We need a portable fusion splicer, the machine that welds two glass fibres end to end in an electric arc. It's for fitters who join fibre in cabinets, up ladders and in the back of a van. We expect to build 1,500 a year. They work on ordinary single-mode fibre with 0.125 mm glass, either in its coating (0.25 to 0.9 mm) or as cord of 2 to 3 mm. A typical joint should lose no more than 0.05 dB. A splice should take 15 seconds at most once the fibres are in, and the machine should pull every joint with 2 N before letting go of it. It also has to shrink the protective sleeve over the joint, up to 60 mm long and 4 mm across, within 30 seconds.

Shut, it has to fit a case pocket of 160 mm wide, 185 deep and 160 high, and weigh no more than 2.2 kg with its battery. One charge should do 100 joints with their sleeves, and the battery must swap without tools. It must also run from our 13.5 V, 5 A adapter (5.5 x 2.1 mm barrel plug) and have a USB type A socket. The fitter has to see both fibre ends on a screen, whether he sits in front of it or stands over it.

It'll be used outdoors from -10 to 50 °C and in wind up to 10 m/s. It gets knocked about and set down hard, and that mustn't upset the optics. People carry it on a strap, so the strap points need to take four times its weight. Nobody should be able to touch the arc while it's live, and the sleeve heater needs a lid.

## Design

## What 0.05 dB asks of the grooves

Light in single-mode fibre fills a radius of about 5 µm. An offset d costs 4.34 x (d/5)² dB, so 0.05 dB allows 0.54 µm. The core may lie 0.6 µm off the centre of the glass. Two fibres lined up by their outsides can therefore miss by 1.2 µm, which costs 0.25 dB. The cores must be seen and moved, in steps well under half a micron.

The other loads are small: 2 N on the joint, and 4 x 1.91 kg x 9.81 = 75 N on the strap, taken as 40 N a side.

## Choices that set the layout

| Question | Taken | Rejected | Why it loses |
|---|---|---|---|
| Bringing cores together | Each groove moves on one axis, 45° either side of vertical | Fixed grooves | 0.25 dB, as above |
| | | One groove on both axes | One drive unit must ride on the other; as taken, both units are the same |
| Guiding a groove | Two parallel steel leaves | Ball slide | Its stiction makes sub-micron steps jump |
| Pulling the joint | A spring alone | Motor through its screw | Screw friction hides the force |
| Microscopes | Under the fibre | In the cover | Camera boards would end 50 mm above the fibre, at 160 mm, with the cover still to add |
| Six cells | One layer, 111 mm wide | Two layers | Adds 18.6 mm to a height of 143 |
| Carrying the mechanism | One bench hung from the deck | Standing on the base | The cover's pressers would then meet the grooves through the whole case |

From the floor up come battery, control board, optics, fibre at 110 mm and cover. The sleeve heater lies along one edge, and the screen folds down over the opposite side.

## Moving a groove by 0.175 µm

A stepper of 20 steps with a 50:1 gearbox drives an 18:36 gear pair and a 0.35 mm pitch micrometer: 0.35 / (20 x 50 x 2) = 0.175 µm a step. Travel is 0.3 mm each way. The leaves are 0.3 mm thick and 16 mm long between their clamps. At full travel they see 3 x 193,000 x 0.3 x 0.3 / 16² = 204 MPa, which is low for hard 301 strip, whose yield is about 965 MPa. A return spring of 8 N keeps the groove's anvil on the micrometer.

The leaves swing the groove through a slight arc, 0.6 x 0.3² / 16 = 3.4 µm at the end of travel. That error lies along the other groove's axis, so the other groove takes it up.

## Feeding fast, then letting go

The feeds use the same gears with a 5:1 gearbox. A step is 1.75 µm, and 860 steps a second give 1.5 mm/s, so 2 mm takes 1.3 s. With the 50:1 gearbox it would take 13 s of the 15 allowed.

For the pull test the feed screw backs off within 0.5 mm of end float, and the feed spring alone pulls. Its rate is 0.27 N/mm (70,000 x 0.35⁴ / (8 x 3.65³ x 10)). Compressed by 10 mm at mid travel, it gives 2.7 N. Over the 4 mm of travel it ranges from 2.16 to 3.24 N.

## Seeing and holding the fibre

The two microscopes stand square to each other on one optics block, and each focuses over 2 mm. Their lamps sit in the cover, so they light the fibres from behind only with the cover shut.

Each clamp has two sprung jaws. The inner one presses coatings into a 120° vee, whose depth puts a 0.25 mm coating 0.19 mm below the fibre axis and a 0.9 mm one 0.19 mm above it. The outer jaw holds cord in a deeper vee.

## Arc and sleeve heater

The electrodes stand 3 mm apart. The transformer has 10:1,500 turns, so 19.5 V rms gives 19.5 x 150 x 1.41 = 4.1 kV peak. A Hall switch under the cover enables the arc.

The heater's trough is 0.5 mm aluminium weighing 1.2 g, and the element weighs 0.7 g. Warming both from -10 to 200 °C takes about 1.9 x 0.9 x 210 = 360 J, or 12 s at 30 W, the element's rating at 12 V. The pack's 11.1 V gives 25.7 W, so 14 s, which leaves 16 s for the sleeve and less as the pack runs down.

## Materials and how they are made at 1,500 a year

| Pieces | Material | Process | What it asks of the shape |
|---|---|---|---|
| Bench, optics block, stages, alignment frames, clamps | 6061-T6 | Milled | Inner corners mostly for a 3 mm cutter; the optics block is tilted 45° to cut each flank |
| Groove blocks, presser pads | Zirconia | Pressed, fired, ground | Plain faces a wheel can reach |
| Micrometers; anvils | 420; 440C | Turned, hardened, ground | Stock on tip and seat |
| Feed screws; nuts and gears | 303; brass C360 | Turned, milled or hobbed | Relief behind threads |
| Leaves | 301 | Laser-cut | Pin holes reamed in pairs |
| Base, deck, cover, battery case | PC-ABS V0 | Moulded | Draft, mostly 2 mm walls |
| Red walls, chassis plate | 5052-H32 | Laser, bent | One thickness, open bends |
| Bumpers | EPDM | Moulded | Pockets open outward |
| Electrode holders, heater housing | PPS-GF40 | Moulded | Hollow legs, even walls |
| Heater lid | PPSU | Moulded | Parts along its underside |
| Strap lugs | Zinc | Die-cast | Eye formed by a side pin |

One metal for the bench and the milled pieces on it lets these grow alike from -10 to 50 °C.

Bought parts: motors, ball guides, bearings, lenses, 18650 cells, 5-inch LCD, touch glass, friction hinges, ferrites, heating element, sensors, sockets, magnets and fasteners.

## Keeping knocks off the optics

Rubber bumpers stand up to 7 mm out at the sides and rear, and two guards flank the folded screen. Fourteen M3 screws each clamp a bumper, the wall, and the deck or chassis behind it. Steel sleeves carry the load of the bench's four screws, so the deck's plastic cannot creep under them.

## Order of assembly

1. Deck: inserts, keypads, heater, arc supply.
2. Mechanism on its own: focus units on the optics block, bench, microscopes, alignment units, feeds, electrodes.
3. Mechanism into the deck, then the fibre clamps.
4. Hinge and cover, display, control board.
5. Walls and upper bumper, chassis plate, base, lower bumper, battery.

## Check against the brief

- Size shut: met, 143 x 164 x 143 mm in a pocket of 160 x 185 x 160. With the cover up and the screen tilted out by 13° it needs 182 deep and 202 high.
- Mass: met, 1.91 kg of 2.2.
- Loss of 0.05 dB: to be tested; the step of 0.175 µm allows it.
- Splice in 15 s: to be tested; the approach takes 1.3 s.
- Fibres and cord: the vees and passages take every size; grip to be tested.
- Pull of 2 N: to be tested. At the outer stop the spring gives 2.16 N, and an estimated 0.15 N of guide drag leaves no margin. At mid travel 2.7 - 0.15 = 2.55 N is left, so the control must finish each joint there or further in, or the spring must be stronger.
- Sleeve size: met; the trough is 65.4 mm long for 60, and 5.6 mm wide at the middle of a 4 mm sleeve. Shrinking in 30 s: to be tested on a low pack; if it's too slow, the element needs less resistance.
- 100 joints a charge: to be tested. The pack holds 6 x 3.7 x 2.6 = 57.7 Wh; at an estimated 0.35 Wh a joint that makes about 165.
- Battery without tools: met; a thumb latch frees it and a spring starts it on its way out.
- Adapter and USB: both sockets met (5.5 x 2.1 mm, type A). At their peaks heater, arc and 5 V supply take 13.5 x (2.7 + 1.3) + 5 x 3.9 = 74 W of the adapter's 67 W, so the control must hold the heater back; charging at the same time is to be tested.
- Screen: met; it swings 105°, from hanging to just past flat.
- Wind: to be tested; the cover's skirt overlaps a rib on the deck by 2 mm.
- Temperature and knocks: to be tested.
- Strap: to be tested; the screws' tear-out stress in the wall is about 3 MPa, but the ring pulls 4.8 mm outside the wall and so bends it too, which must be worked out first.
- Guarding: arc and heater each have a lid with a switch; to be tested. Whether one failed switch can leave the arc live has to be settled before release; if it can, the cover needs a second switch.

Known trade-offs: alignment and focus have no home switches. They keep their count in memory and take their zero from the image. 
Still open: striking a 3 mm gap with 4.1 kV needs proof in cold, damp air. If it fails, the gap must shrink or the secondary needs more turns.

design.py (build123d, millimetres) builds the pieces and their assembly, and ends with product, the parts list, where each made piece names the folder of its shop programs. Its other words: bodies: what moves as one, the first standing still; joins: how the copies of a body hold; joints: a tree, each at 0 in the pose drawn; stops: copies that meet at the end of a range; couples: gears, screws, belts and cables; followers: pushed along until they touch; springs: their two ends; order: each copy with the way it comes from, and how far; show: about six seconds of the product at work; limbs: a latch, tab or flap that bends as part of its piece; yearly: how many are made in a year; spec: the ratings, loads, sizes and flows of such a product; drives: what moves each axis; tools: tool points with their payload; harnesses: wires and cables with their ends, holds and runs, cut to length. Part 1 of 6:

FILE: design.py
from functools import cache
from math import acos, atan2, copysign, cos, degrees, radians, sin, sqrt, tan

from build123d import *


SIDES = (1, -1)  # right, left
DRAFT = 1.0
WALL, ROOT_R = 2.0, 0.5  # of the mouldings, and the blend where walls, ribs and bosses meet a floor
PITCH = {1.6: 0.35, 2: 0.4, 3: 0.5}
CLEARANCE, COUNTERBORE = {1.6: 1.8, 2: 2.2, 3: 3.4}, {1.6: 3.2, 2: 4.2}  # holes for metric screws
PILOT, PASSAGE = {2.2: 1.8, 2.9: 2.4}, {2: 2.3, 2.2: 2.5, 2.9: 3.2}  # moulded holes that a screw taps, or passes through
MILL_R = 1.6  # inside corners left by a 3 mm end mill
ARC_Y, ARC_Z = -6.5, 110.0  # where the fibres meet
DOWEL_D, DOWEL_TIGHT, DOWEL_FREE, DOWEL_DEPTH = 2.5, 2.48, 2.52, 4.0  # ISO 2338 pins and their reamed seats
SMALL_DOWEL_D, SMALL_DOWEL_TIGHT, SMALL_DOWEL_FREE, SMALL_DOWEL_DEPTH = 2.0, 1.99, 2.02, 3.0
INSERT_D, INSERT_SEAT, SMALL_INSERT_D = 4.0, 4.5, 3.0  # heat-set inserts, M3 and M2
MAGNET_D, MAGNET_SEAT_D = 3.0, 3.05

# Case
HALF_WIDTH, REAR_Y, BUMPER = 71.5, -79.0, 7.0
BODY_X, BODY_REAR, BODY_FRONT, BODY_R = HALF_WIDTH - BUMPER, REAR_Y + BUMPER, 65.0, 5.0
SHELL_T, SHELL_Z0, SHELL_Z1, SEAM_Y, SEAM_GAP = 1.5, 39.0, 103.0, 47.0, 0.5
INNER_X, INNER_REAR = BODY_X - SHELL_T, BODY_REAR + SHELL_T  # inside the red wall
HOLLOW_X, HOLLOW_REAR, HOLLOW_FRONT = BODY_X - WALL, BODY_REAR + WALL, BODY_FRONT - WALL  # inside base and deck
BASE_Z, DECK_Z, SEAT_Z, WELL_Z, KEYPAD_Z = 3.5, 106.5, 107.5, 104.5, 109.0
BAND_Z = 92.0  # underside of the upper bumper
UPPER_SCREW_Z, LOWER_SCREW_Z, BUMPER_FLOOR = 99.0, 43.5, 2.5
SPACER_D, SPACER_FLANGE, BUMPER_SQUEEZE = 4.5, 0.5, 0.3  # under each bumper screw
INSERT_LUG, INSERT_LUG_T, LUG_POCKET = 3.7, 4.1, 3.6  # under the deck: half width, thickness, depth of the pocket
SIDE_SCREW_Y = (-59.0, 51.5)
UPPER_SIDE = [(SIDE_SCREW_Y[0], UPPER_SCREW_Z), (SIDE_SCREW_Y[1], 97.5)]
LOWER_SIDE = [(y, LOWER_SCREW_Z) for y in SIDE_SCREW_Y]
UPPER_REAR = [(s * x, UPPER_SCREW_Z) for s in SIDES for x in (10.5, 51.5)]
LOWER_REAR = [(s * 43.5, LOWER_SCREW_Z) for s in SIDES]
GUARD = [(30, 0), (63, 0, 1), (63, 6), (71, 6, 2), (85, 20, 4), (85, 42, 4), (73, 51.5, 5), (46, 51.5, 4), (30, 34.5)]
GUARD_BEVEL, SIDE_RAIL, REAR_RAIL, FOOT_X, FOOT_Y, FOOT_RAMP = (35.5, 40.0), (2.5, 10.0), (4.5, 6.5), 47.0, -49.0, 4.5  # rails: thickness, top
WAFFLE_Y = [(41.5, 49.0), *((51 + 8.5 * k, 57.5 + 8.5 * k) for k in range(4))]
WAFFLE_Z = [(10.0, 17.5), *((19.5 + 7.3 * k, 25 + 7.3 * k) for k in range(3)), (41.5, 47.5)]
PORT_Y, PORT_Z, PORT_W, PORT_H, PORT_SCREW_Z = -48.0, 75.0, 22.0, 16.0, 52.0
PORT_FRAME_W, PORT_NICHE_W, PORT_LINTEL, PORT_SILL, FLAP_ROOT = 34.0, 28.5, 88.0, (58.5, 62.0), 84.0
FLAP_SLOT, FLAP_BARB, FLAP_HOLLOW = (PORT_Y, 86.2, 7.0, 1.6), 0.5, (PORT_Y, PORT_Z, PORT_W - 2.2, PORT_H - 2.2, 1)
JACK_Y, JACK_L, USB_Y, USB_L, USB_PITCH, USB_FLANGE_T, PORT_PLATE_T, PORT_TOP_SCREW = -43.5, 13.0, -54.5, 12.0, 24.0, 2.5, 3.0, (PORT_Y + 9, 90.0)
STRAP_Y, STRAP_Z, STRAP_PITCH, RING_X, RING_Z, RING_WIRE = 1.0, 98.5, 15.0, 69.3, 93.0, 1.5
STRAP_SCREWS = [(STRAP_Y + s * STRAP_PITCH / 2, STRAP_Z) for s in SIDES]
LUG_BACK, LUG_HALF, LUG_T = [(0, -3.5), (2.6, -3.6, 0.5), (2.6, -7.7, 2.1)], 3.5, 1.5
RING_PATH, RING_BEND = [(0.2, 0), (8.5, 0), (0, -10.5), (-8.5, 0), (-0.2, 0)], 2.0
CHASSIS_Z, CHASSIS_T, CLINCH_HOLE, TAB_W, TAB_TOP = 34.4, 1.0, 4.2, 10.0, LOWER_SCREW_Z + 4.5
CABLE_NOTCH = [(-7, SHELL_Z1 - 3.5, 1), (7, SHELL_Z1 - 3.5, 1), (7, SHELL_Z1 + 1), (-7, SHELL_Z1 + 1)]  # way of the display cable
BASE_SCREWS, TOWER_W, TOWER_WALL = [(s * x, y) for s in SIDES for x, y in ((52.0, 10.5), (48.8, 55.0))], 10.0, 1.5

# Battery and latch
PACK_X1, PACK_Y0, PACK_Y1, PACK_Z0, PACK_Z1 = 56.5, -66.0, 4.8, 13.0, 34.0
PACK_SEAM, PACK_FACE_TOP, PACK_FACE_Y, PACK_Y = 23.4, 36.7, 3.0, (PACK_Y0 + PACK_Y1) / 2
CELL_D, CELL_L, CELL_PITCH, STRIP_T = 18.4, 65.0, 18.6, 0.3  # IEC 18650
CELL_X, CRADLE_Y, CRADLE_T = [-52.8 + CELL_PITCH * k for k in range(6)], [PACK_Y + s * 16.0 for s in SIDES], 1.0
GUARD_BOARD_X, PACK_CONTACTS = 54.8, [4.0 * k - 6 for k in range(4)]  # contact face of the protection board
LATCH_Y0, LATCH_Y1, LATCH_TRAVEL, LATCH_X0, LATCH_X1 = 9.0, 35.0, 4.0, -62.0, -58.0
BAY_MOUTH = (PACK_Y0 - 0.2, LATCH_Y1, PACK_Z0 - 0.1, PACK_FACE_TOP + 0.3)
PACK_WINDOW, PACK_GROOVE = (PACK_Y, PACK_SEAM, 17.0, 6.0), [(-BODY_X, PACK_SEAM - 0.3), (-BODY_X + 0.4, PACK_SEAM), (-BODY_X, PACK_SEAM + 0.3)]
BAY_RUNNERS, BAY_RIBS = [PACK_Y + 24 * k for k in (-1, 0, 1)], (-40, 0, 40)  # guide the pack
PACK_PEGS = [(GUARD_BOARD_X - 3.4, PACK_Y + s * 33.0) for s in SIDES]  # locate the halves for welding
LATCH_PEGS, TOOTH_Y, SLIDER_TOP, RAMP_X = [(19.0, 29.0), (31.0, 29.0)], -3.0, 44.0, -44.0  # the ramp rises at 17 degrees
LATCH_PEG_D, PEG_HEAD, SLIDER_RIB_Z, SLIDER_GUIDE_X, MOUTH_X = 2.4, (4.4, 1.1), 26.5, LATCH_X1 + 0.25, LATCH_X0 + 1
EJECT_SPRING, EJECT_SEAT_X = (-52.0, 30.5), HOLLOW_X - 0.3
LATCH_SPRING, PARTITION_Y, LATCH_SEAT_Y, SLIDER_END = (-60.0, 8.0), PACK_Y1 + 2, PACK_Y1 + 16, 40.0
CONTACTS_HALF, CONTACTS_SHOULDER_X, PACK_LEADS_X, PACK_LEADS_Z = 9.9, 58.3, 60.0, 28.0

# Keypads: x, y, width, depth, corner radius
LEFT_KEYS = [(-52.5, 47.5, 10.5, 13, 2), (-37.5, 56.5, 12, 7.5, 3), (-37.5, 45, 12, 7.5, 3), (-54, 31.5, 11, 7.5, 2), (-41.5, 31.5, 11, 7.5, 2)]
CURSOR, POWER_KEY, ROUND_KEY_D = (43.5, 47.0), (56.0, 32.5), 8.5
ARROW_KEY = [(6.8, -3.5, 1), (13.3, -6.5, 1.5), (13.3, 6.5, 1.5), (6.8, 3.5, 1)]
PILOT_LAMP = (56.5, 24.5, 6, 3.5, 1.5)
KEY_TOP, KEY_BOARD_Z = 111.3, 100.4
MAT_T, LIGHT_PIPE_STEM, LIGHT_PIPE_FOOT = 1.0, (2.0, 2.7), (7.4, *PILOT_LAMP[3:])
SWITCH_H, KEY_WEB = 1.5, 0.55  # tactile switches on the key boards
KEY_SCREWS, KEY_BOSS_D = [(31.5, 35.5), (53.0, 59.0), (48.0, 23.5)], 4.6

# Boards
BOARD_T, THIN_BOARD_T = 1.6, 1.0
CONTROL_Z, POWER_Z, ARC_BOARD_Z, PILLAR_L = 37.4, 11.0, 95.0, 55.0
PILLARS = [(s * x, y) for s in SIDES for x, y in ((40.0, -61.0), (12.0, 57.0))]
POWER_SCREWS = [(s * 38.0, y) for s in SIDES for y in (13.0, 55.0)]
SOCKET_PEGS = [(38.3, y) for y in (44.5, 33.0)]  # Micro-Fit 3.0 headers: adapter, control board
ARC_BOARD_SCREWS = [(30.0, -61.0), (30.0, -43.5), (-30.0, -43.5), (-53.0, -52.5)]
ARC_BOARD_SLOT = (8.0, 5.0)  # parts the two high-voltage poles: its root, its width
SECTION_L, SECTIONS = 1.65, [-4.8 + 2.65 * k for k in range(4)]  # the primary, then three secondary sections
BOBBIN_W, BOBBIN_L, BOBBIN_BORE, BOBBIN_TUBE, BOBBIN_RAIL = 13.0, 11.6, 5.3, (7.0, 7.0, 1.0), (-5.2, -2.7)
COIL_BUILD, TAIL_X, TAIL_Y, BOBBIN_PIN_D, PRIMARY_TAIL_D, SECONDARY_TAIL_D = 2.5, -5.6, 3.0, 0.8, 0.55, 0.3
BOBBIN_PIN_Z, BOBBIN_PIN_L, CHEEK_BEVEL = 11.0, 8.0, 1.5
BOBBIN_PINS = [*((y, -BOBBIN_PIN_Z) for y in (-5.0, 0.0, 5.0)), *((y, BOBBIN_PIN_Z) for y in (-7.5, 7.5))]  # primary with its centre tap, secondary
CUP_RIM, CUP_FLOOR, CUP_WALL, CUP_ROOM, CUP_BEVEL, RESIN_LEVEL = -8.0, 7.1, 1.0, (20.4, 26.2, 1.0), 12.4, -7.6
PRIMARY_TURNS, SECTION_TURNS, PRIMARY_VOLTS, TANK_AMPS, ARC_AMPS, ARC_HZ = 10, 500, 19.5, 2.7, 0.015, 107_000  # rms: the primary at full feed, the usual arc
TRANSFORMER_X, TRANSFORMER_Y, CORE_GAP = -3.0, -54.0, 1.0
TRANSFORMER = Pos(TRANSFORMER_X, TRANSFORMER_Y, ARC_BOARD_Z + CUP_RIM) * Rot(0, 90, 0)

# Display, about its pivot
DISPLAY_Y, DISPLAY_Z, DISPLAY_TILT, DISPLAY_SWING = 74.5, 102.0, 13.0, 105.0
DISPLAY_X, DISPLAY_L, DISPLAY_T, BARREL_X, BARREL_R = 63.0, 100.0, 13.0, 37.0, 7.0
EAR_BORE, HINGE_SQUARE, SLOT_X, BARREL_SLOT = 9.05, 4.0, 6.0, [(-9, -9), (0, -9), (0, 3.5), (-9, 3.5)]
ARM_X, ARM_T, ARM_L, ARM_H, CAM_ANGLE, CAM_L = BARREL_X - WALL, 2.0, 70.0, 5.0, 60.0, 3.0
FRICTION_HINGE_L, FRICTION_HINGE_THREAD = BODY_X - BARREL_X - 0.3, 7.0
HINGE_HEAD, HINGE_HEAD_L, ARM_SQUARE = 10.0, 5.0, HINGE_SQUARE + 0.03  # the hexagon clocks the hinge's stops and takes their torque
GLASS_W, GLASS_H, GLASS_T, TOUCH_TAIL_X, TOUCH_TAIL_WAY = 116.0, 72.0, 1.0, 21.0, (-90.5, 5.5, 10.0)
LCD_W, LCD_H, LCD_T, LCD_Y, LCD_Z = 120.7, 75.8, 3.0, 1.5, -54.0  # 5 inch module
LCD_RAIL, LCD_RAIL_T, LCD_RAIL_GAP = LCD_Z + LCD_H / 2 + 0.15, 1.4, 10.0  # over the panel, open for the cable
LCD_RIBS, LCD_PAD, LCD_PAD_FITTED = (37.5, 45.5, 53.5), (20.0, 60.0, 1.0), 0.7
DISPLAY_SCREWS = [(s * x, z) for s in SIDES for x, z in ((10.5, -12.5), (28.5, -12.5), (58.5, -12.5), (58.5, -95.5))]
DISPLAY_BOARD_Y, DISPLAY_BOARD_SCREWS = -1.8, [(s * 26.0, -35.0) for s in SIDES]

# Wind cover, drawn shut
HINGE_Y, HINGE_Z, HINGE_R, COVER_OPEN = 39.0, 118.0, 7.0, 110.0
SLEEVE_X, KNUCKLE_X, EAR_X0, EAR_X1, COVER_STOP_Z = 13.5, 18.4, 19.0, 24.8, 112.0
KNUCKLE_GAP = [(SLEEVE_X - 0.04, SEAT_Z), (SLEEVE_X + 0.18, HINGE_Z + 2 * HINGE_R)]
PLATEAU = [(EAR_X1 + 0.2, 28.8), (46.5, 16.5), (BODY_X, 16.5), (BODY_X, BODY_FRONT + WALL), (EAR_X1 + 0.2, BODY_FRONT + WALL)]
PLATEAU_BEVEL = 0.8
COVER_HALF = [(23, -46, 6), (60.5, -33.5, 13), (60.5, 14.5, 8), (46, 14.5, 6), (18.4, 30.5, 0)]
WIND_RIB = (4.0, 5.4)  # on the deck, so far inside the skirt
CROWN_R, CROWN_Y, CROWN_Z = 250.0, -8.0, 131.0
VAULT_X, VAULT_Y, VAULT_Z, VAULT_R = 30.5, -36.0, 119.0, 17.5
SPINE = [(-50, 115), (-50, 124, 6), (-40, 135, 12), (-28, 142, 30), (4, 143, 40), (24, 136, 12), (34, 124, 6), (34, 115)]
COVER_TAB, COVER_TAB_X = [(-34, 135.8), (-48.5, 139.5), (-48.5, 141.8), (-30, 139.0)], 12.5
FIBRE_NOTCH = [(13.5, SEAT_Z - 1), (10.5, 111.2, 1), (8, 111.2, 0.5), (7.2, 109.5, 0.5), (5.3, 109.5, 0.5), (4.2, 117, 3)]  # in the skirt, between two horns
FIBRE_GATE = [(13, SEAT_Z), (12.5, 109.5, 0.8), (8, 109.5), (6.5, 112.5, 1)]  # on the deck, before the notch
EJECTOR_PADS = [(s * 49.5, y) for s in SIDES for y in (-26.5, 4.5)]
CORNER_RIB, CORNER_RIB_Z, LAMP_RIB = (53.5, 11.0, 1.6, 6.0), 113.0, (5.0, -21.0, 1.2, 4.0)
CARRIER_X, CARRIER_Z = 15.7, 128.0
CATCH_X, CATCH_Y, CATCH_Z, CATCH_TURN, CATCH_MAGNET = 29.0, -32.5, 108.4, 18.0, (12.0, 4.0, 3.0)
PRESSER_X, PRESSER_DROP, PRESSER_LIFT = 4.5, 0.7, 1.6
PRESSER_SCREWS, LAMP_SCREWS = [(s * 10.8, ARC_Y) for s in SIDES], [(s * 11.0, -25.0) for s in SIDES]
PAD_T, POST_Z, POST_FLOOR, PRESSER_PLATE_Y = 2.0, 121.0, 126.0, (-15.9, 1.7)
PAD_D, STEM_D, STEM_BORE, STEM_GUIDE_D, STEM_GUIDE_Z = 3.0, 1.96, 2.0, 4.4, 134.0  # the guides are reamed, and rise behind the plate
STEM_Z = ARC_Z - PRESSER_DROP + PAD_T
STEM_CLIP = STEM_GUIDE_Z - STEM_Z
LAMP_REACH, LAMP_SEAT_D, LAMP_WALL, LAMP_LEG_L, LAMP_LEG_PITCH = 27.0, 3.1, (1.0, 3.3), 4.0, 2.5
REAR_HOLDER = [(-43.5, 112), (-40.5, 112), (-40.2, 125.4), (-38.3, CARRIER_Z), (-16.2, CARRIER_Z)]  # undersides of the lamp holders
FRONT_HOLDER = [(-11, CARRIER_Z + WALL), (1.9, CARRIER_Z + WALL), (2, CARRIER_Z), (20.5, CARRIER_Z, 3), (24.5, 123, 3), (25.1, 112), (26.6, 112)]
AXLE_THREAD, AXLE_KEY, AXLE_RELIEF_D, BUSH_BORE, CLIP_GROOVE = (-5.5, -1.1), 2.0, 2.3, 4.0, (1.5, 0.5)  # DIN 6799 groove
BUSH_SEAT_D, BUSH_L, BUSH_FLANGE, SLEEVE_THREAD_L, TONGUE_Z = 6.5, 3.8, (8.0, 0.5), 6.5, CARRIER_Z + WALL + 1.5
AXLE_JOURNAL, AXLE_HEAD = EAR_X0 + BUSH_L + 0.3 - SLEEVE_X, EAR_X1 + 0.3 - SLEEVE_X
HINGE_RAMP, LEAD_GROOVE = [(62.0, 110.5), (56.0, KEYPAD_Z)], 3.5
HINGE_SCREWS = [(s * 21.9, 50.0) for s in SIDES]

# Sleeve heater
HEATER_X, HEATER_Y, HEATER_HALF, HEATER_Z0, HEATER_Z1 = 55.0, -64.5, 9.0, 108.0, 124.0
HEATER_PIN_Y, HEATER_PIN_Z, HEATER_PIN_L, HEATER_OPEN, HEATER_KNUCKLE = -71.5, 122.0, 20.0, 100.0, (37.0, 51.5)
HEATER_LID_Z, HEATER_LID_T, HEATER_CLAMP_X, HEATER_BED_Z = 124.2, 2.8, 46.0, 118.0
TROUGH_X, TROUGH_HALF, TROUGH_Z, TROUGH_T, TROUGH_LEAN, HEATER_ROOF = 33.0, 32.7, 117.5, 0.5, 25.0, 122.3
ELEMENT, THERMISTOR, THERMAL_FUSE, HALL_SWITCH = (60.0, 3.0, 1.0), (4.0, 2.0, 1.2), (8.0, 3.0, 2.5), (4.0, 3.0, 1.5)
ELEMENT_PADS_X, FUSE_X, HEATER_SHELF, SWITCH_SEAT, STRIKER_L = 24.0, 14.0, 116.5, HEATER_Z1 - 1, 6.0
ELEMENT_LEAF, ELEMENT_LEAF_X, LEAF_POST, LEAF_SEAT_Z = (2.0, 14.0, 0.3), 20.5, (5.6, 7.0), TROUGH_Z - ELEMENT[2] - 0.1
JAW_L, JAW_W, JAW_H, JAW_SOCKET, JAW_BITE = 12.0, 2.5, 4.7, 1.8, 0.4
UPPER_JAW_Z, LOWER_JAW_Z = HEATER_LID_Z - JAW_H, HEATER_LID_Z - 2 * JAW_H + JAW_BITE
HEATER_PIN_SEAT, HEATER_PIN_FREE, HEATER_PLINTH_X, HEATER_LID_X, HEATER_TAB = 1.55, 1.9, 60.0, 59.0, (-47.3, 127.0)
HEATER_SCREWS = [(s * 48.0, -60.0) for s in SIDES]
HEATER_MAGNETS, SWITCH_MAGNET = [(s * 52.0, -58.3) for s in SIDES], (42.3, -58.9)  # two hold the lid shut, the third works its Hall switch

# Splicing mechanism, about the arc: x along the fibre, v across, w up
BENCH_W0, BENCH_W1, BENCH_X = -26.0, -20.0, 53.0
FIBRE_D, ELECTRODE_D, ELECTRODE_GAP, ELECTRODE_L, COLLAR_V = 0.125, 2.0, 3.0, 22.0, 19.5
ELECTRODE_POINT = [(0.05, 0), (0.5, 0.75), (ELECTRODE_D / 2, 3.5)]  # its tip is a blunter cone
GROOVE_APEX = -FIBRE_D / sqrt(2)
GROOVE_X0, GROOVE_X1, GROOVE_W, GROOVE_TOP = 2.0, 8.0, -4.0, -0.02
GROOVE_LEAD_IN = (7.0, 0.8)  # from this x outward the flanks rise to this w, and gather the fibre
GROOVE_LEDGE = (-2.0, GROOVE_W + 1)  # face and top of the stand's ledge, the datum of the block
HOLDER_V0, HOLDER_V1, HOLDER_SCREWS, CAP_SCREWS = 12.0, 27.0, [(s * 15.0, 24.0) for s in SIDES], [(s * 9.7, 21.5) for s in SIDES]
HOLDER_FOOT_W, CAP_FLANGE_W = BENCH_W1 + 2.5, 2.5
TERMINAL_PEG, TERMINAL_EYE, CAP_LEADS_X = 5.8, 8.4, 4.4
CAP_SLEEVE_D, CAP_ROOF, CAP_WELL, SEAT_END, ELECTRODE_ROOM = 3.0, 7.6, (HOLDER_V0 + 1.5, COLLAR_V - 1.5), HOLDER_V0 + 1.5, 0.2
ELECTRODE_PAD = (4.0, 4.0, CAP_ROOF)  # rubber; the electrode sinks 1 into it, and is held down with 5 N
TERMINAL_V, TERMINAL_W, TERMINAL_END = COLLAR_V + 0.1, -2.5, 29.2
CAP_LEADS = [[(CAP_LEADS_X + x, *rest) for x, *rest in ((-0.9, 0), (0.9, 0), (0.7, top, 0.6), (-0.7, top, 0.6))] for top in (4.9, 3.4)]  # notches for the work lamp's leads, front and back
WORK_LED_PITCH, WORK_LAMP_W = 3.4, 4.6  # the strip stands over the hood of the live electrode
ELECTRODE_HOOD, LEAD_SHELF_W, CAP_LABEL = (3.4, 8.5, 2.4), 2.2, (0, 17.5, 7.0, 7.0, 0.5)  # hood: half width, nose, top
CLAMP_X, CLAMP_HALF, CLAMP_PIN_V, CLAMP_PIN_W, CLAMP_OPEN, CLAMP_TOP = 28.7, 10.5, -9.0, 1.9, 105.0, -0.18
CLAMP_PIN_D, CLAMP_PIN_TIGHT, CLAMP_PIN_FREE = 2.0, 1.99, 2.03
CLAMP_LUG, GRIP_RIBS = 5.5, [(9.3, 12.7), (11.0, 12.95), (12.7, 13.15)]
LID_SLOPE, LID_LABEL, LABEL_DEPTH = [(8.0, 13.0), (-6.0, 8.8)], (18.0, 12.5, MILL_R), 0.3
COATING_VEE, CORD_VEE, HORN_VEE = (10.0, -0.33), (28.0, -1.5), (40.0, -2.1)  # inner end and apex
PLUNGER_X, PLUNGER_BORE, PLUNGER_L, PLUNGER_WAIST, PLUNGER_LAND, PLUNGER_SEAT = 6.5, 6.0, 5.4, 4.4, 0.8, 1.1
PLUNGER_DROP, PLUNGER_LIFT, CLAMP_PAD_D, CLAMP_PAD_T, CORD_WAY = 0.3, 2.0, 5.6, 1.0, 3.6
PLUNGER_W, JAW_SPRING_W, JAW_PIN_D, JAW_PIN_L, JAW_PIN_SEAT, LID_FRONT = CLAMP_TOP + CLAMP_PAD_T, 8.9, 1.5, 12.0, 1.55, 9.5
JAW_PINS = [(s * (PLUNGER_X - PLUNGER_BORE / 2), PLUNGER_W + PLUNGER_L - PLUNGER_LAND - PLUNGER_DROP - JAW_PIN_D / 2) for s in SIDES]
CLAMP_SCREWS, CLAMP_SCREW_W, CLAMP_DOWELS = [(27.0, 4.0), (38.5, -3.3)], -2.8, [(24.5, 0.0), (35.0, 0.0)]
CLAMP_MAGNETS, CLAMP_MAGNET_D, CLAMP_MAGNET_SEAT_D, CLAMP_MAGNET_L = [(s * 7.0, 6.5) for s in SIDES], 4.0, 4.05, 4.0
HOLDER_ARCH, ARCH_END, ARCH_SILL = [(5.8, BENCH_W1), (5.4, -3.8, 1)], HOLDER_V1 - 1.2, BENCH_W1 + 1
BENCH_MOUNTS = [(s * x, y) for x, y in ((CATCH_X, CATCH_Y), (19.0, 36.0)) for s in SIDES]
BENCH_SEAT_Z, BENCH_HEAD_ROOM = WELL_Z + SPACER_FLANGE, 6.6  # steel sleeves take the bench screws' load
WELL_FIN, WELL_FIN_Z = [(13.3, 4), (19, 4), (19, 5.5), (14.8, 5.5), (14.8, 15), (13.3, 15)], WELL_Z - 1  # four shut the pit under the arc off from the feeds
RAIL_L, RAIL_W, RAIL_HOLES, RAIL_SEAT, RAIL_FLOOR = 36.0, 7.0, (-15.0, 15.0), 1.0, 2.5
GUIDE_H, GUIDE_W, GUIDE_THREAD, BLOCK_HOLES = 8.0, 17.0, 2.5, [(a, b) for a in (-4.0, 4.0) for b in (-6.0, 6.0)]
MODULE, WHEEL_TEETH, PINION_TEETH, LEAD = 0.5, 36, 18, 0.35
CENTRES, DRIVE_WALL, MOTOR_SEAT, MOTOR_HOLES, HUB_SCREW = MODULE * (WHEEL_TEETH + PINION_TEETH) / 2, 7.0, 2.0, (-4.5, 4.5), 3.4
MOTOR_D, MOTOR_CAN, MOTOR_PILOT, HUB_D, NUT_SEAT_D = 10.0, (-9.0, -20.0), 4.1, 7.0, 5.0
FEED_X, FEED_V, FEED_W, FEED_TRAVEL, FORK_X0, FORK_X1 = 39.0, -17.0, -32.5, 2.0, 29.0, 35.0
GEAR_FACE, GEAR_BACKLASH, FEED_THREAD, FOCUS_THREAD, MICROMETER_THREAD, RELIEF = (5.0, 8.0), 0.03, (-26.5, -15.0), (21.0, 11.1), (-7.9, 0.3), 1.1
JOURNAL_D, HUB_SEAT_D, RELIEF_D, BEARING_D, BEARING_FLANGE, FLANGE_RECESS = 2.99, 2.98, 2.5, 7.0, 0.8, 8.5  # F683 bearings
PROOF_FLOAT = 0.5  # end float of the feed screw: backed off within it, the screw leaves the feed spring alone to pull on the splice
STAGE_W0, STAGE_W1, WING_W, FEED_SPRING_X, FEED_SPRING_W, SPRING_SEAT = BENCH_W1 - RAIL_SEAT + GUIDE_H, -6.0, -10.0, 21.0, -22.7, 1.0
FORK_SCREWS, FORK_SCREW_W, STAGE_FLOOR = [((FORK_X0 + FORK_X1) / 2, FEED_V + s * 2.2) for s in SIDES], WING_W - 1.7, 4.0
FEED_BRACKET_SCREWS, HOME_X, HOME_V, HOME_SCREW_V, HOME_FOOT_T = [(49.5, 0.0), (49.5, -7.5)], 41.0, 14.5, 7.5, 1.5
FEED_NUT, NUT_FLOAT, NUT_END_PLAY, FORK_CHEEK = (3.0, 8.0, 5.6), 0.3, 0.1, 1.5  # the nut floats across its screw in the arm's fork
FEED_NUT_X, FEED_DOWELS = FORK_X0 + FORK_CHEEK, [(BENCH_X - DRIVE_WALL / 2, FEED_V + s * 5.5) for s in SIDES]
FEED_FOOT_W, TIE_SLOT = -33.5, (47.5, 26.5, 5, 3.4)

# Slanted units: y down the optical axis, z square to it
BLOCK_X, BLOCK_FACE, BLOCK_END, BLOCK_SCREW_X, BLOCK_DOWEL_X = 13.0, 16.0, 62.0, 5.0, 10.0
BLOCK_WINDOW = (0, -47.5, 15.0, 18.0, 7.0)  # saves weight
FOCUS_Y, FOCUS_X, FOCUS_Z, FOCUS_TRAVEL, FOCUS_ARM, FOCUS_SPRING_X, FOCUS_PIN_X = 44.0, -20.0, -4.0, 1.0, (42.5, 49.5), -13.6, 10.7
LENS_Y, UPRIGHT_Y, CAMERA_Y, CAMERA_SCREW_X, BARREL_D = 12.0, 51.0, 61.0, 7.0, 8.0
CARRIAGE_T, FOCUS_SPRING_Y, BARREL_SCREW_Y = 3.0, FOCUS_ARM[1] - 4, UPRIGHT_Y + 4
BARREL_BORE, LENS_SEAT_D, LENS_SEAT_L = 5.0, 6.05, 3.55
FOCUS_BRACKET_SCREWS = [(s * 6.0, -21.0) for s in SIDES]
ALIGN_X, ALIGN_Z, ALIGN_TRAVEL, ALIGN_WALL = 24.0, -28.0, 0.3, 51.0
BAR_Y0, BAR_Y1, BAR_HALF, BAR_H, ROOT_Z, LEAF_T, LEAF_CLAMP_T, LEAF_HOLES = 18.0, 38.0, 5.0, 8.0, -52.0, 0.3, 1.5, (-3.0, 3.0)
LEAF_PIN_SEAT, LEAF_PIN_HOLE, LEAF_PIN_L = 1.98, 2.01, 4.0  # one pin locates each end of a leaf
ANVIL_Y, ANVIL_HEAD, TIP_R = BAR_Y1 + LEAF_T + LEAF_CLAMP_T, (2.8, 0.8), 4.0  # the micrometer's spherical tip bears on the anvil
MICROMETER_TIP = ANVIL_Y + ANVIL_HEAD[1] - ALIGN_WALL
MICROMETER_CLIP = -(DRIVE_WALL + 1 + ALIGN_TRAVEL)
ALIGN_SPRING_Z, ALIGN_SPRING_Y, FRAME_SCREWS, FRAME_DOWELS = -37.5, (22.0, 34.0), [(28.5, -44.3), (38.0, -19.8)], [(40.5, -44.0), (40.5, -26.0)]
STAND_X0, STAND_HALF, STAND_SCREW_W, STAND_FOOT = 14.0, 3.0, ALIGN_Z * sqrt(2), -46.5
STAND_DOWELS = [(-s * 1.2, STAND_SCREW_W + s * 4.4) for s in SIDES]

# Ways and holds of the wiring
GROMMETS, GROMMET_HOLE, GROMMET_LIP = [(s * 50.5, 33.0) for s in SIDES], (12.0, 22.0, 5.0), 1.2
MOUNT_W, MOUNT_H = 12.5, 3.2  # adhesive tie mounts
SHELL_MOUNTS, CHASSIS_MOUNTS, ARC_LEAD_MOUNT = [(-20.0, 58.0), (18.0, 58.0)], [(s * 36.5, 38.5) for s in SIDES], (26.0, 24.5)
FLAT_CLIP, FLAT_CLIP_SLOT = (0.0, 58.5), 2.0
HEATER_WAY, HEATER_LEADS_Z, LAMP_WAY, LAMP_COLLAR = (41.5, -67.4, 10.0, 4.6, 1.0), 110.5, (0, HINGE_Y, 8.0, 4.6, 1.0), 1.4
ARC_LEAD_Z, ARC_LEAD_CLIPS = 101.6, [(56.5, 13.0, -70), (56.0, -26.0, -100), (39.0, -50.5, -160)]  # x, y, heading

# Nets of each cable from pin 1 on. The flat cables lie without a twist, so the control board has theirs in reverse.
POWER_CABLE = ["GND", "GND", "VSYS", "VSYS"]
POWER_SIGNALS = ["GND", "KEY_POWER", "KEY_SENSE", "HOLD", "CHARGING", "PACK_LEVEL", "PACK_ID"]
ARC_CABLE = ["VSYS", "VSYS", "GND", "GND", "ARC_A", "ARC_B", "ARC_ENABLE", "ARC_LEVEL", "ARC_SET"]
RIGHT_KEY_CABLE = ["POWER_LAMP", "KEY_ENTER", "KEY_POWER", "KEY_LEFT", "KEY_DOWN", "KEY_RIGHT", "KEY_UP", "GND"]
LEFT_KEY_CABLE = ["HEAT_LAMP", "KEY_SET", "KEY_MENU", "KEY_VIEW", "KEY_HEAT", "KEY_RESET", "GND"]
CAMERA_CABLE = ["GND", "CAM_D4", "CAM_D5", "CAM_D6", "CAM_D7", "CAM_D2", "CAM_D3", "CAM_D0", "CAM_D1", "GND", "CAM_XCLK", "GND", "CAM_PCLK", "CAM_RESET", "CAM_HREF", "CAM_VSYNC", "CAM_SLEEP", "SCL", "SDA", "+3V3"]
DISPLAY_CABLE = ["+5V", "+5V", "+5V", "GND", "GND", "LINK_P", "LINK_N", "GND", "SCL", "SDA", "TOUCH", "BACKLIGHT"]
COLOUR_LINES = [f"LCD_{colour}{bit}" if bit > 2 else "GND" for colour in "RGB" for bit in range(8)]
PANEL_TAIL = ["LED_K", "LED_A", "GND", "+3V3", *COLOUR_LINES, "GND", "LCD_CLK", "LOCK", "GND", "GND", "LCD_DE", None, "GND", *[None] * 4]  # the usual order of 5 inch panels
TOUCH_TAIL = ["TOUCH_RESET", "+3V3", "GND", "TOUCH", "SDA", "SCL"]
USB_CABLE = ["USB_5V", "USB_DM", "USB_DP", "GND", "GND"]  # USB 2.0, and the shell
COIL_ENDS = ["OUT3", "OUT4", "OUT2", "OUT1"]
# Nets that have another name on the control board
ARC_LINES = {"VSYS": "ARC_SUPPLY"}
CAMERA_LINES = [{"CAM_SLEEP": "FRONT_SLEEP"}, {"CAM_SLEEP": "REAR_SLEEP", "SCL": "REAR_SCL", "SDA": "REAR_SDA"}]

# Coil springs: outer diameter, wire, active coils, free length
FEED_COIL, ALIGN_COIL, FOCUS_COIL = (4.0, 0.35, 10, 19.0), (4.0, 0.5, 8, 19.0), (3.5, 0.3, 10, 21.0)
PRESSER_COIL, LATCH_COIL, JAW_COIL, EJECT_COIL = (3.1, 0.2, 8, 8.1), (3.8, 0.35, 9, 19.0), (3.2, 0.4, 8, 10.0), (6.0, 0.5, 4, 12.5)
FEED_POCKET, ALIGN_POCKET, FOCUS_POCKET, PRESSER_POCKET, JAW_POCKET = (round(coil[0] + 0.3, 1) for coil in (FEED_COIL, ALIGN_COIL, FOCUS_COIL, PRESSER_COIL, JAW_COIL))

# Frames of the modules. The left feed, left alignment and rear optics are the others turned half round.
ARC = Pos(0, ARC_Y, ARC_Z)
TWINS = [ARC, ARC * Rot(0, 0, 180)]
SLANT = Rot(-45, 0, 0)
SLANTS = [twin * SLANT for twin in TWINS]
COVER = Pos(0, HINGE_Y, HINGE_Z) * Rot(-COVER_OPEN, 0, 0) * Pos(0, -HINGE_Y, -HINGE_Z)
DISPLAY = Pos(0, DISPLAY_Y, DISPLAY_Z) * Rot(DISPLAY_TILT, 0, 0)

CUT, KEEP, APART = Mode.SUBTRACT, Mode.INTERSECT, Mode.PRIVATE
RIGHT, LEFT, FRONT, BACK, UP, DOWN = (1, 0, 0), (-1, 0, 0), (0, 1, 0), (0, -1, 0), (0, 0, 1), (0, 0, -1)
AXES = {"x": (FRONT, UP, RIGHT), "y": (RIGHT, UP, FRONT), "z": (RIGHT, FRONT, UP)}


# ---------------------------------------------------------------- Features


def at(point, way=UP, across=None):
    """A place whose z points along way, and its x along across."""
    return Plane(point, x_dir=across or (FRONT if way[0] else RIGHT), z_dir=way).location


def outline(corners):
    """A sketch through corners (u, v), or (u, v, radius) where they are rounded."""
    points = [c[:2] for c in corners]
    area = sum(a[0] * b[1] - a[1] * b[0] for a, b in zip(points, points[1:] + points[:1]))
    with BuildSketch(mode=APART) as sketch:
        Polygon(*(points if area > 0 else points[::-1]), align=None)
        for radius in sorted({c[2] for c in corners if len(c) > 2 and c[2] > 0}):
            places = [Vector(c[:2]) for c in corners if len(c) > 2 and c[2] == radius]
            fillet([v for v in sketch.vertices() if any((Vector(v) - place).length < 1e-4 for place in places)], radius)
    return sketch.face()


def oblong(u0, u1, v0, v1, radius=0):
    return [(u0, v0, radius), (u1, v0, radius), (u1, v1, radius), (u0, v1, radius)]


def centred(u, v, width, height, radius=0):
    return oblong(u - width / 2, u + width / 2, v - height / 2, v + height / 2, radius)


def handed(corners, side):
    return [(side * c[0], *c[1:]) for c in corners]


def symmetric(half):
    return [*half, *handed([c for c in half if c[0]], -1)[::-1]]


def inset(corners, by):
    """Anticlockwise corners with every side moved inward."""
    moved = []
    for a, b, c in zip(corners[-1:] + corners, corners, corners[1:] + corners[:1]):
        one, two = (Vector(p[1] - q[1], q[0] - p[0]).normalized() for p, q in ((a, b), (b, c)))
        point = Vector(b[:2]) + (one + two) * (by / (1 + one.dot(two)))
        radius = max(b[2] - (by if one.cross(two).Z > 0 else -by), 0.6) if len(b) > 2 and b[2] else 0
        moved.append((point.X, point.Y, radius))
    return moved


def prisms(axis, outlines, start, end, mode=Mode.ADD, draft=0):
    """Outlines extruded along an axis, narrowing by draft from start to end. Corners are (y, z), (x, z) or (x, y)."""
    u, v, way = map(Vector, AXES[axis])
    plane = Plane(way * start, x_dir=u, z_dir=way * (1 if end > start else -1))
    flip = round(plane.y_dir.dot(v))
    solids = []
    for corners in outlines:
        with BuildPart(mode=APART) as feature:
            extrude(outline([(c[0], flip * c[1], *c[2:]) for c in corners]), abs(end - start), dir=UP)
        sides = feature.faces().filter_by(Axis.Z, reverse=True)
        solids.append(plane * (feature.solid().draft(sides, Plane.XY, draft) if draft else feature.solid()))
    if mode != APART:
        add(solids, mode=mode)
    return solids


def prism(axis, corners, start, end, mode=Mode.ADD, draft=0):
    return prisms(axis, [corners], start, end, mode, draft)[0]


def block(x0, x1, y0, y1, z0, z1, mode=Mode.ADD, draft=0, radius=0):
    return prism("z", oblong(x0, x1, y0, y1, radius), z0, z1, mode, draft)


def web(corners, start, end, root, mode=Mode.ADD, draft=0.5):
    """An outline (y, z) extruded along x, whose sides lean in by draft from the level of its root."""
    solid = prism("x", corners, start, end, APART)
    solid = solid.draft(solid.faces().filter_by(Axis.X), Plane((0, 0, root), z_dir=UP if solid.center().Z > root else DOWN), draft)
    if mode != APART:
        add(solid, mode=mode)
    return solid


def rounds(axis, centres, d, start, end, mode=Mode.ADD, draft=0, end_d=None):
    """Round bosses or holes along an axis: d at start, narrowing by draft, or to end_d."""
    u, v, way = map(Vector, AXES[axis])
    length = abs(end - start)
    end_d = d - 2 * length * tan(radians(draft)) if end_d is None else end_d
    planes = [Plane(u * a + v * b + way * start, x_dir=u, z_dir=way * (1 if end > start else -1)) for a, b in centres]
    add([Solid.make_cylinder(d / 2, length, p) if end_d == d else Solid.make_cone(d / 2, end_d / 2, length, p) for p in planes], mode=mode)


def drilled(axis, centres, d, start, end):
    """Blind holes that end in the drill's point."""
    rounds(axis, centres, d, start, end, CUT)
    rounds(axis, centres, d, end, end + copysign(d / 2 / tan(radians(70)), end - start), CUT, end_d=0)


def tapped(axis, centres, d, start, end):
    """Blind threads, with the core hole running on under them."""
    rounds(axis, centres, d, start, end, CUT)
    drilled(axis, centres, d - PITCH[d], end, end + copysign(2.5 * PITCH[d], end - start))


def reamed(axis, centres, d, start, end):
    """Blind seats, with the pilot hole running on under them."""
    rounds(axis, centres, d, start, end, CUT)
    drilled(axis, centres, round(d - 0.2, 1), end, end + copysign(0.6, end - start))


def edges_at(part, axis, *places):
    """The straight edges along an axis that lie nearest to these places."""
    u, v, way = map(Vector, AXES[axis])
    edges = part.edges().filter_by(Axis((0, 0, 0), way))
    away = [[(Vector(e.center().dot(u), e.center().dot(v)) - Vector(place)).length for e in edges] for place in places]
    return [edge for gaps in away for edge, gap in zip(edges, gaps) if gap < min(gaps) + 0.001]


def roots(part, way, level):
    """The edges of the floors that look along way at this level."""
    floors = [f for f in part.faces().filter_by(GeomType.PLANE) if f.normal_at().dot(Vector(way)) > 0.999]
    return [edge for f in floors if abs(f.center().dot(Vector(way)) - sum(way) * level) < 0.001 for edge in f.edges()]


def turned(*steps, mode=Mode.ADD):
    """Diameters (d, from, to) about z."""
    for d, start, end in steps:
        rounds("z", [(0, 0)], d, start, end, mode)


def spun(profile, mode=Mode.ADD):
    """A profile (radius, z) revolved about z."""
    revolve(Plane.XZ * outline(profile), Axis.Z, mode=mode)


def hexagon(across_flats):
    return [(across_flats / sqrt(3) * cos(radians(60 * k)), across_flats / sqrt(3) * sin(radians(60 * k))) for k in range(6)]


def octagon(centre, across_flats):
    return [swung([(across_flats / 2, across_flats / 2 * tan(radians(22.5)))], 45 * k, to=centre)[0] for k in range(8)]


def swung(corners, angle, centre=(0, 0), to=None):
    """Corners turned about centre, which is then moved to another place."""
    c, s, to = cos(radians(angle)), sin(radians(angle)), to or centre
    return [(to[0] + (p[0] - centre[0]) * c - (p[1] - centre[1]) * s, to[1] + (p[0] - centre[0]) * s + (p[1] - centre[1]) * c, *p[2:]) for p in corners]


def body_plan(grow=0.0):
    return oblong(-BODY_X - grow, BODY_X + grow, BODY_REAR - grow, BODY_FRONT + grow, BODY_R + grow)


# ---------------------------------------------------------------- Standard parts

CAP_HEADS = {1.6: (3.0, 1.5), 2: (3.8, 1.5), 3: (5.5, 2.5)}  # head, key
PAN_HEADS = {2.2: (4.2, 1.8), 2.9: (5.5, 2.4)}  # head, height


def shank(d, length):
    return [(0, -length), (0.38 * d, -length), (d / 2, 0.12 * d - length)]


@cache
def make_cap_screw(d, length):
    head, key = CAP_HEADS[d]
    with BuildPart() as p:
        spun([*shank(d, length), (d / 2, 0), (head / 2, 0), (head / 2, 0.9 * d), (head / 2 - 0.08 * d, d), (0, d)])
        prism("z", hexagon(key), d, 0.45 * d, CUT)
    return p.part


@cache
def make_button_screw(length):
    with BuildPart() as p:
        spun([*shank(3, length), (1.5, 0), (2.85, 0), (2.85, 0.25), (2.3, 1.2, 1.5), (1.2, 1.65), (0, 1.65)])
        prism("z", hexagon(2), 1.65, 0.65, CUT)
    return p.part


@cache
def make_sunk_screw(d, length):
    with BuildPart() as p:
        spun([*shank(d, length), (d / 2, -0.62 * d), (1.12 * d, 0), (0, 0)])
        prism("z", hexagon(0.65 * d), 0, -0.44 * d, CUT)
    return p.part


@cache
def make_tapping_screw(d, length):
    head, height = PAN_HEADS[d]
    with BuildPart() as p:
        spun([(0, -length), (0.1 * d, -length), (d / 2, 0.8 * d - length), (d / 2, 0), (head / 2, 0), (head / 2, height, 0.42 * height), (0, height)])
        for width, depth in ((d, 0.2 * d), (0.2 * d, d)):
            prism("z", centred(0, 0, width, depth), height, 0.46 * height, CUT)
    return p.part


@cache
def make_set_screw(d, length):
    with BuildPart() as p:
        spun([*shank(d, length), (d / 2, 0), (0, 0)])
        prism("z", hexagon(0.45 * d), 0, -0.39 * length, CUT)
    return p.part


@cache
def make_pin(d, length):
    """A pin or a round magnet."""
    with BuildPart() as p:
        turned((d, 0, length))
        chamfer(p.edges().filter_by(GeomType.CIRCLE), min(0.1 * d, 0.2))
    return p.part


@cache
def make_tube(outer, bore, length):
    """A coil spring's room, a bearing ring or, with a negative length, a heat-set insert."""
    with BuildPart() as p:
        turned((outer, 0, length))
        turned((bore, 0, length), mode=CUT)
    return p.part


@cache
def make_clinch_nut():
    with BuildPart() as p:
        turned((6.3, 0, 1.5), (4.2, 0, -0.9))
        turned((3, -1, 2), mode=CUT)
    return p.part


@cache
def make_spacer(length=BUMPER_FLOOR):
    """Lets a screw clamp metal on metal, while its flange holds the rubber or plastic"""
    with BuildPart() as p:
        turned((SPACER_D, 0, -length), (6.3, 0, -SPACER_FLANGE))
        turned((3.2, 0, -length), mode=CUT)
    return p.part


@cache
def make_e_clip():
    with BuildPart() as p:
        turned((4, 0, 0.4))
        turned((1.5, 0, 0.4), mode=CUT)
        block(0, 2, -0.6, 0.6, 0, 0.4, CUT)
    return p.part


@cache
def make_pillar():
    with BuildPart() as p:
        prism("z", hexagon(5.5), 0, PILLAR_L)
        turned((3, PILLAR_L, PILLAR_L + 5))
        turned((3, 0, 7), mode=CUT)
    return p.part


@cache
def make_grommet():
    hole = centred(0, 0, *GROMMET_HOLE)
    with BuildPart() as p:
        prism("z", hole, 0, CHASSIS_T)
        for z, s in ((CHASSIS_T, 1), (0, -1)):
            prism("z", inset(hole, -GROMMET_LIP), z, z + s * GROMMET_LIP, draft=30)
        prism("z", inset(hole, GROMMET_LIP), -5, 5, CUT)
    return p.part


@cache
def make_tie_mount():
    """The bundle lies on its bridge, along x."""
    with BuildPart() as p:
        prism("z", centred(0, 0, MOUNT_W, MOUNT_W, 1.5), 0, 1)
        prism("z", centred(0, 0, 6, 4), 1, MOUNT_H)
        prism("z", centred(0, 0, 3.2, 4), 1, MOUNT_H - 0.9, CUT)
    return p.part


def make_flat_cable_clip():
    """Its lid snaps shut on the cable, which runs along y."""
    with BuildPart() as p:
        prism("y", [(-6, 0), (6, 0), (6, FLAT_CLIP_SLOT + 1.2, 1), (-6, FLAT_CLIP_SLOT + 1.2, 1)], -3.5, 3.5)
        prism("y", centred(0, FLAT_CLIP_SLOT, 7, 0.2), -4, 4, CUT)
    return p.part


@cache
def make_slab(length, width, height):
    """A bought part that is a plain block: magnet, glass, element, sensor."""
    with BuildPart() as p:
        prism("z", centred(0, 0, length, width), 0, height)
    return p.part


# ---------------------------------------------------------------- Case


def bumper_holes(side_holes, rear_holes, sides=SIDES):
    """Counterbored holes for the M3 case screws and their spacers."""
    floor = BUMPER_FLOOR - SPACER_FLANGE + BUMPER_SQUEEZE
    for s in sides:
        rounds("x", side_holes, SPACER_D, s * HALF_WIDTH, s * (BODY_X - 0.5), CUT)
        rounds("x", side_holes, 6.6, s * HALF_WIDTH, s * (BODY_X + floor), CUT)
    if rear_holes:
        rounds("y", rear_holes, SPACER_D, REAR_Y, BODY_REAR + 0.5, CUT)
        rounds("y", rear_holes, 6.6, REAR_Y, BODY_REAR - floor, CUT)


def corner_pockets(x, y, z0, z1):
    """Pockets that run round both rear corners, from x on the rear face to y on the side."""
    out_x, out_y, floor = HALF_WIDTH + 1, REAR_Y - 1, 2.0
    pocket = [(x, out_y), (out_x, out_y), (out_x, y), (BODY_X + floor, y), (BODY_X + floor, BODY_REAR - floor, BODY_R + 0.5), (x, BODY_REAR - floor)]
    for s in SIDES:
        prism("z", handed(pocket, s), z0, z1, CUT)

@cache
def waffle():
    """The grid of pockets in a front guard, which leaves room for its screw."""
    with BuildSketch(mode=APART) as sketch:
        add([outline(oblong(*y, *z, 0.6)) for y in WAFFLE_Y for z in WAFFLE_Z])
        add(outline([(41, 9), (70.5, 9), (75.5, 14), (75.5, 18.5), (80.5, 18.5), (83.5, 22.5), (83.5, 40.5), (75.5, 40.5), (75.5, 44), (69.5, 48), (58.5, 48), (58.5, 40.5), (46, 40.5), (46, 48), (41, 42.5)]), mode=KEEP)
        with Locations(LOWER_SIDE[1]):
            Circle(5.5, mode=CUT)
    return sketch.sketch


def make_lower_bumper():
    """A frame under the base, with two corner posts on ramped feet at the rear and two waffle guards beside the display."""
    lug_x, lug_y, top = LOWER_REAR[0][0], SIDE_SCREW_Y[0], LOWER_SCREW_Z + 4.5
    rail_x, rail_y = BODY_X + SIDE_RAIL[0], BODY_REAR - REAR_RAIL[0]
    with BuildPart() as guard:
        prism("x", GUARD, BODY_X, HALF_WIDTH)
        fillet(roots(guard, RIGHT, HALF_WIDTH), 0.8)
        prism("z", [(BODY_X, GUARD_BEVEL[0]), (HALF_WIDTH, GUARD_BEVEL[1]), (HALF_WIDTH, 0), (BODY_X, 0)], 0, BAND_Z, CUT)
        extrude(Plane.YZ.offset(HALF_WIDTH) * waffle(), BUMPER - 1.5, dir=LEFT, mode=CUT)
        mirror(about=Plane.YZ)
    with BuildPart() as p:
        prism("z", body_plan(BUMPER), 0, top)
        fillet(p.edges().group_by(Axis.Z)[0], 1)
        prism("z", symmetric([(rail_x, FOOT_Y + FOOT_RAMP), (HALF_WIDTH, FOOT_Y), (HALF_WIDTH, 80)]), 0, top, CUT)
        prism("x", [(0, 5), (PACK_Y0 - 0.3, 5, 1), (PACK_Y0 - 0.3, 37.5, 1.5), (lug_y, SHELL_Z0), (lug_y, top), (0, top)], -HALF_WIDTH, HALF_WIDTH, CUT)
        prism("y", symmetric([(51.5, REAR_RAIL[1], 2), (56, 11, 2), (56, 34, 2), (52.5, 37.5, 2), (lug_x, SHELL_Z0), (lug_x, top)]), REAR_Y, lug_y, CUT)
        prism("z", symmetric([(FOOT_X, REAR_Y), (FOOT_X - FOOT_RAMP, rail_y), (FOOT_X - FOOT_RAMP, 0)]), 0, REAR_RAIL[1], CUT)
        rounds("y", LOWER_REAR, 9, REAR_Y, BODY_REAR)
        for s in SIDES:
            rounds("x", LOWER_SIDE[:1], 9, s * HALF_WIDTH, s * BODY_X)
        block(-rail_x, rail_x, PACK_Y0 - 1, DISPLAY_Y - DISPLAY_T / 2, 1, SIDE_RAIL[1])
        block(-FOOT_X, FOOT_X, rail_y, 0, 1, REAR_RAIL[1])
        add(guard.part)
        prism("z", body_plan(), BASE_Z, BAND_Z, CUT)
        block(-56, 56, BODY_REAR + 8, BODY_FRONT - 4, 0, BASE_Z, CUT, radius=2)
        corner_pockets(49, -64, 39.5, 45.5)
        for z0, z1 in ((9.5, 21), (24.5, 35.5)):
            corner_pockets(59.5, -68.3, z0, z1)
        bumper_holes(LOWER_SIDE, LOWER_REAR)
    return p.part


def make_upper_bumper():
    """A band round sides and rear, with truss pockets, strap recesses and the frame of the port flap."""
    side = [(-80, BAND_Z), (59, BAND_Z), (67, DISPLAY_Z - BARREL_R), (DISPLAY_Y, DISPLAY_Z - BARREL_R), (DISPLAY_Y, KEYPAD_Z), (16.5, KEYPAD_Z), (12, DECK_Z), (-80, DECK_Z)]
    side_pockets = [
        [(53.5, 96), (66.5, 97.5), (66.5, 105.5), (53.5, 105.5)],
        [(15.5, 96.5), (49.5, 96.5), (49.5, 105.5), (19, 105.5), (15.5, 104)],
        [(-13.5, 96), (-13.5, 103), (-25.5, 103), (-33, 96)],
        [(-28.5, 103), (-41.5, 103), (-35, 97)],
        [(-37, 96), (-44.5, 103), (-52, 103), (-52, 96)],
    ]
    rear_pockets = [[(17.5, 95), (27, 95), (19.5, 102), (17.5, 102)], [(22.5, 102), (38.5, 102), (30.5, 95.5)], [(34, 95), (45, 95), (45, 102), (42, 102)]]
    strap = [(STRAP_Y + y, *rest) for y, *rest in symmetric([(7.5, 90), (7.5, 94.5), (12.5, 94.5, 2.5), (12.5, 104.5, 2.5)])]
    frame = [(PORT_Y + y, *rest) for y, *rest in symmetric([(0, 46, 6), (PORT_FRAME_W / 2, PORT_SILL[0], 4), (PORT_FRAME_W / 2, BAND_Z + 1)])]
    with BuildPart() as p:
        prism("z", symmetric([(HALF_WIDTH, REAR_Y, BODY_R + BUMPER), (HALF_WIDTH, 90)]), 80, 120)
        prism("x", side, -80, 80, KEEP)
        rounds("x", [(DISPLAY_Y, DISPLAY_Z)], 2 * BARREL_R, -HALF_WIDTH, HALF_WIDTH)
        fillet([e for e in p.edges() if e.bounding_box().size.Z < 14.2 and (abs(e.center().X) > BODY_X or e.center().Y < BODY_REAR)], 0.8)
        prism("z", symmetric([(BODY_X, BODY_REAR, BODY_R), (BODY_X, 95)]), 80, 120, CUT)
        apron = prism("x", frame, -HALF_WIDTH, -BODY_X, APART)
        add(apron.fillet(0.8, [e for e in roots(apron, LEFT, -HALF_WIDTH) if e.center().Z < BAND_Z]))
        niche = [(-HALF_WIDTH, PORT_SILL[0]), (-BODY_X, PORT_SILL[1]), (-BODY_X, PORT_LINTEL), (-HALF_WIDTH, PORT_LINTEL)]
        prism("y", niche, PORT_Y - PORT_NICHE_W / 2, PORT_Y + PORT_NICHE_W / 2, CUT)
        for s in SIDES:
            prisms("x", side_pockets, s * HALF_WIDTH, s * (BODY_X + 1.5), CUT)
            rounds("x", UPPER_SIDE[1:], 12.5, s * HALF_WIDTH, s * BODY_X)
            prism("x", strap, s * HALF_WIDTH, s * BODY_X, CUT)
        prisms("y", [oblong(-3.5, 3.5, 95, 102), *(handed(pocket, s) for pocket in rear_pockets for s in SIDES)], REAR_Y, BODY_REAR - 1.5, CUT)
        corner_pockets(59, -67.5, 94.5, 103)
        bumper_holes([*UPPER_SIDE, (DISPLAY_Y, DISPLAY_Z)], UPPER_REAR)
        bumper_holes([(PORT_Y, PORT_SCREW_Z)], [], sides=[-1])
    return p.part
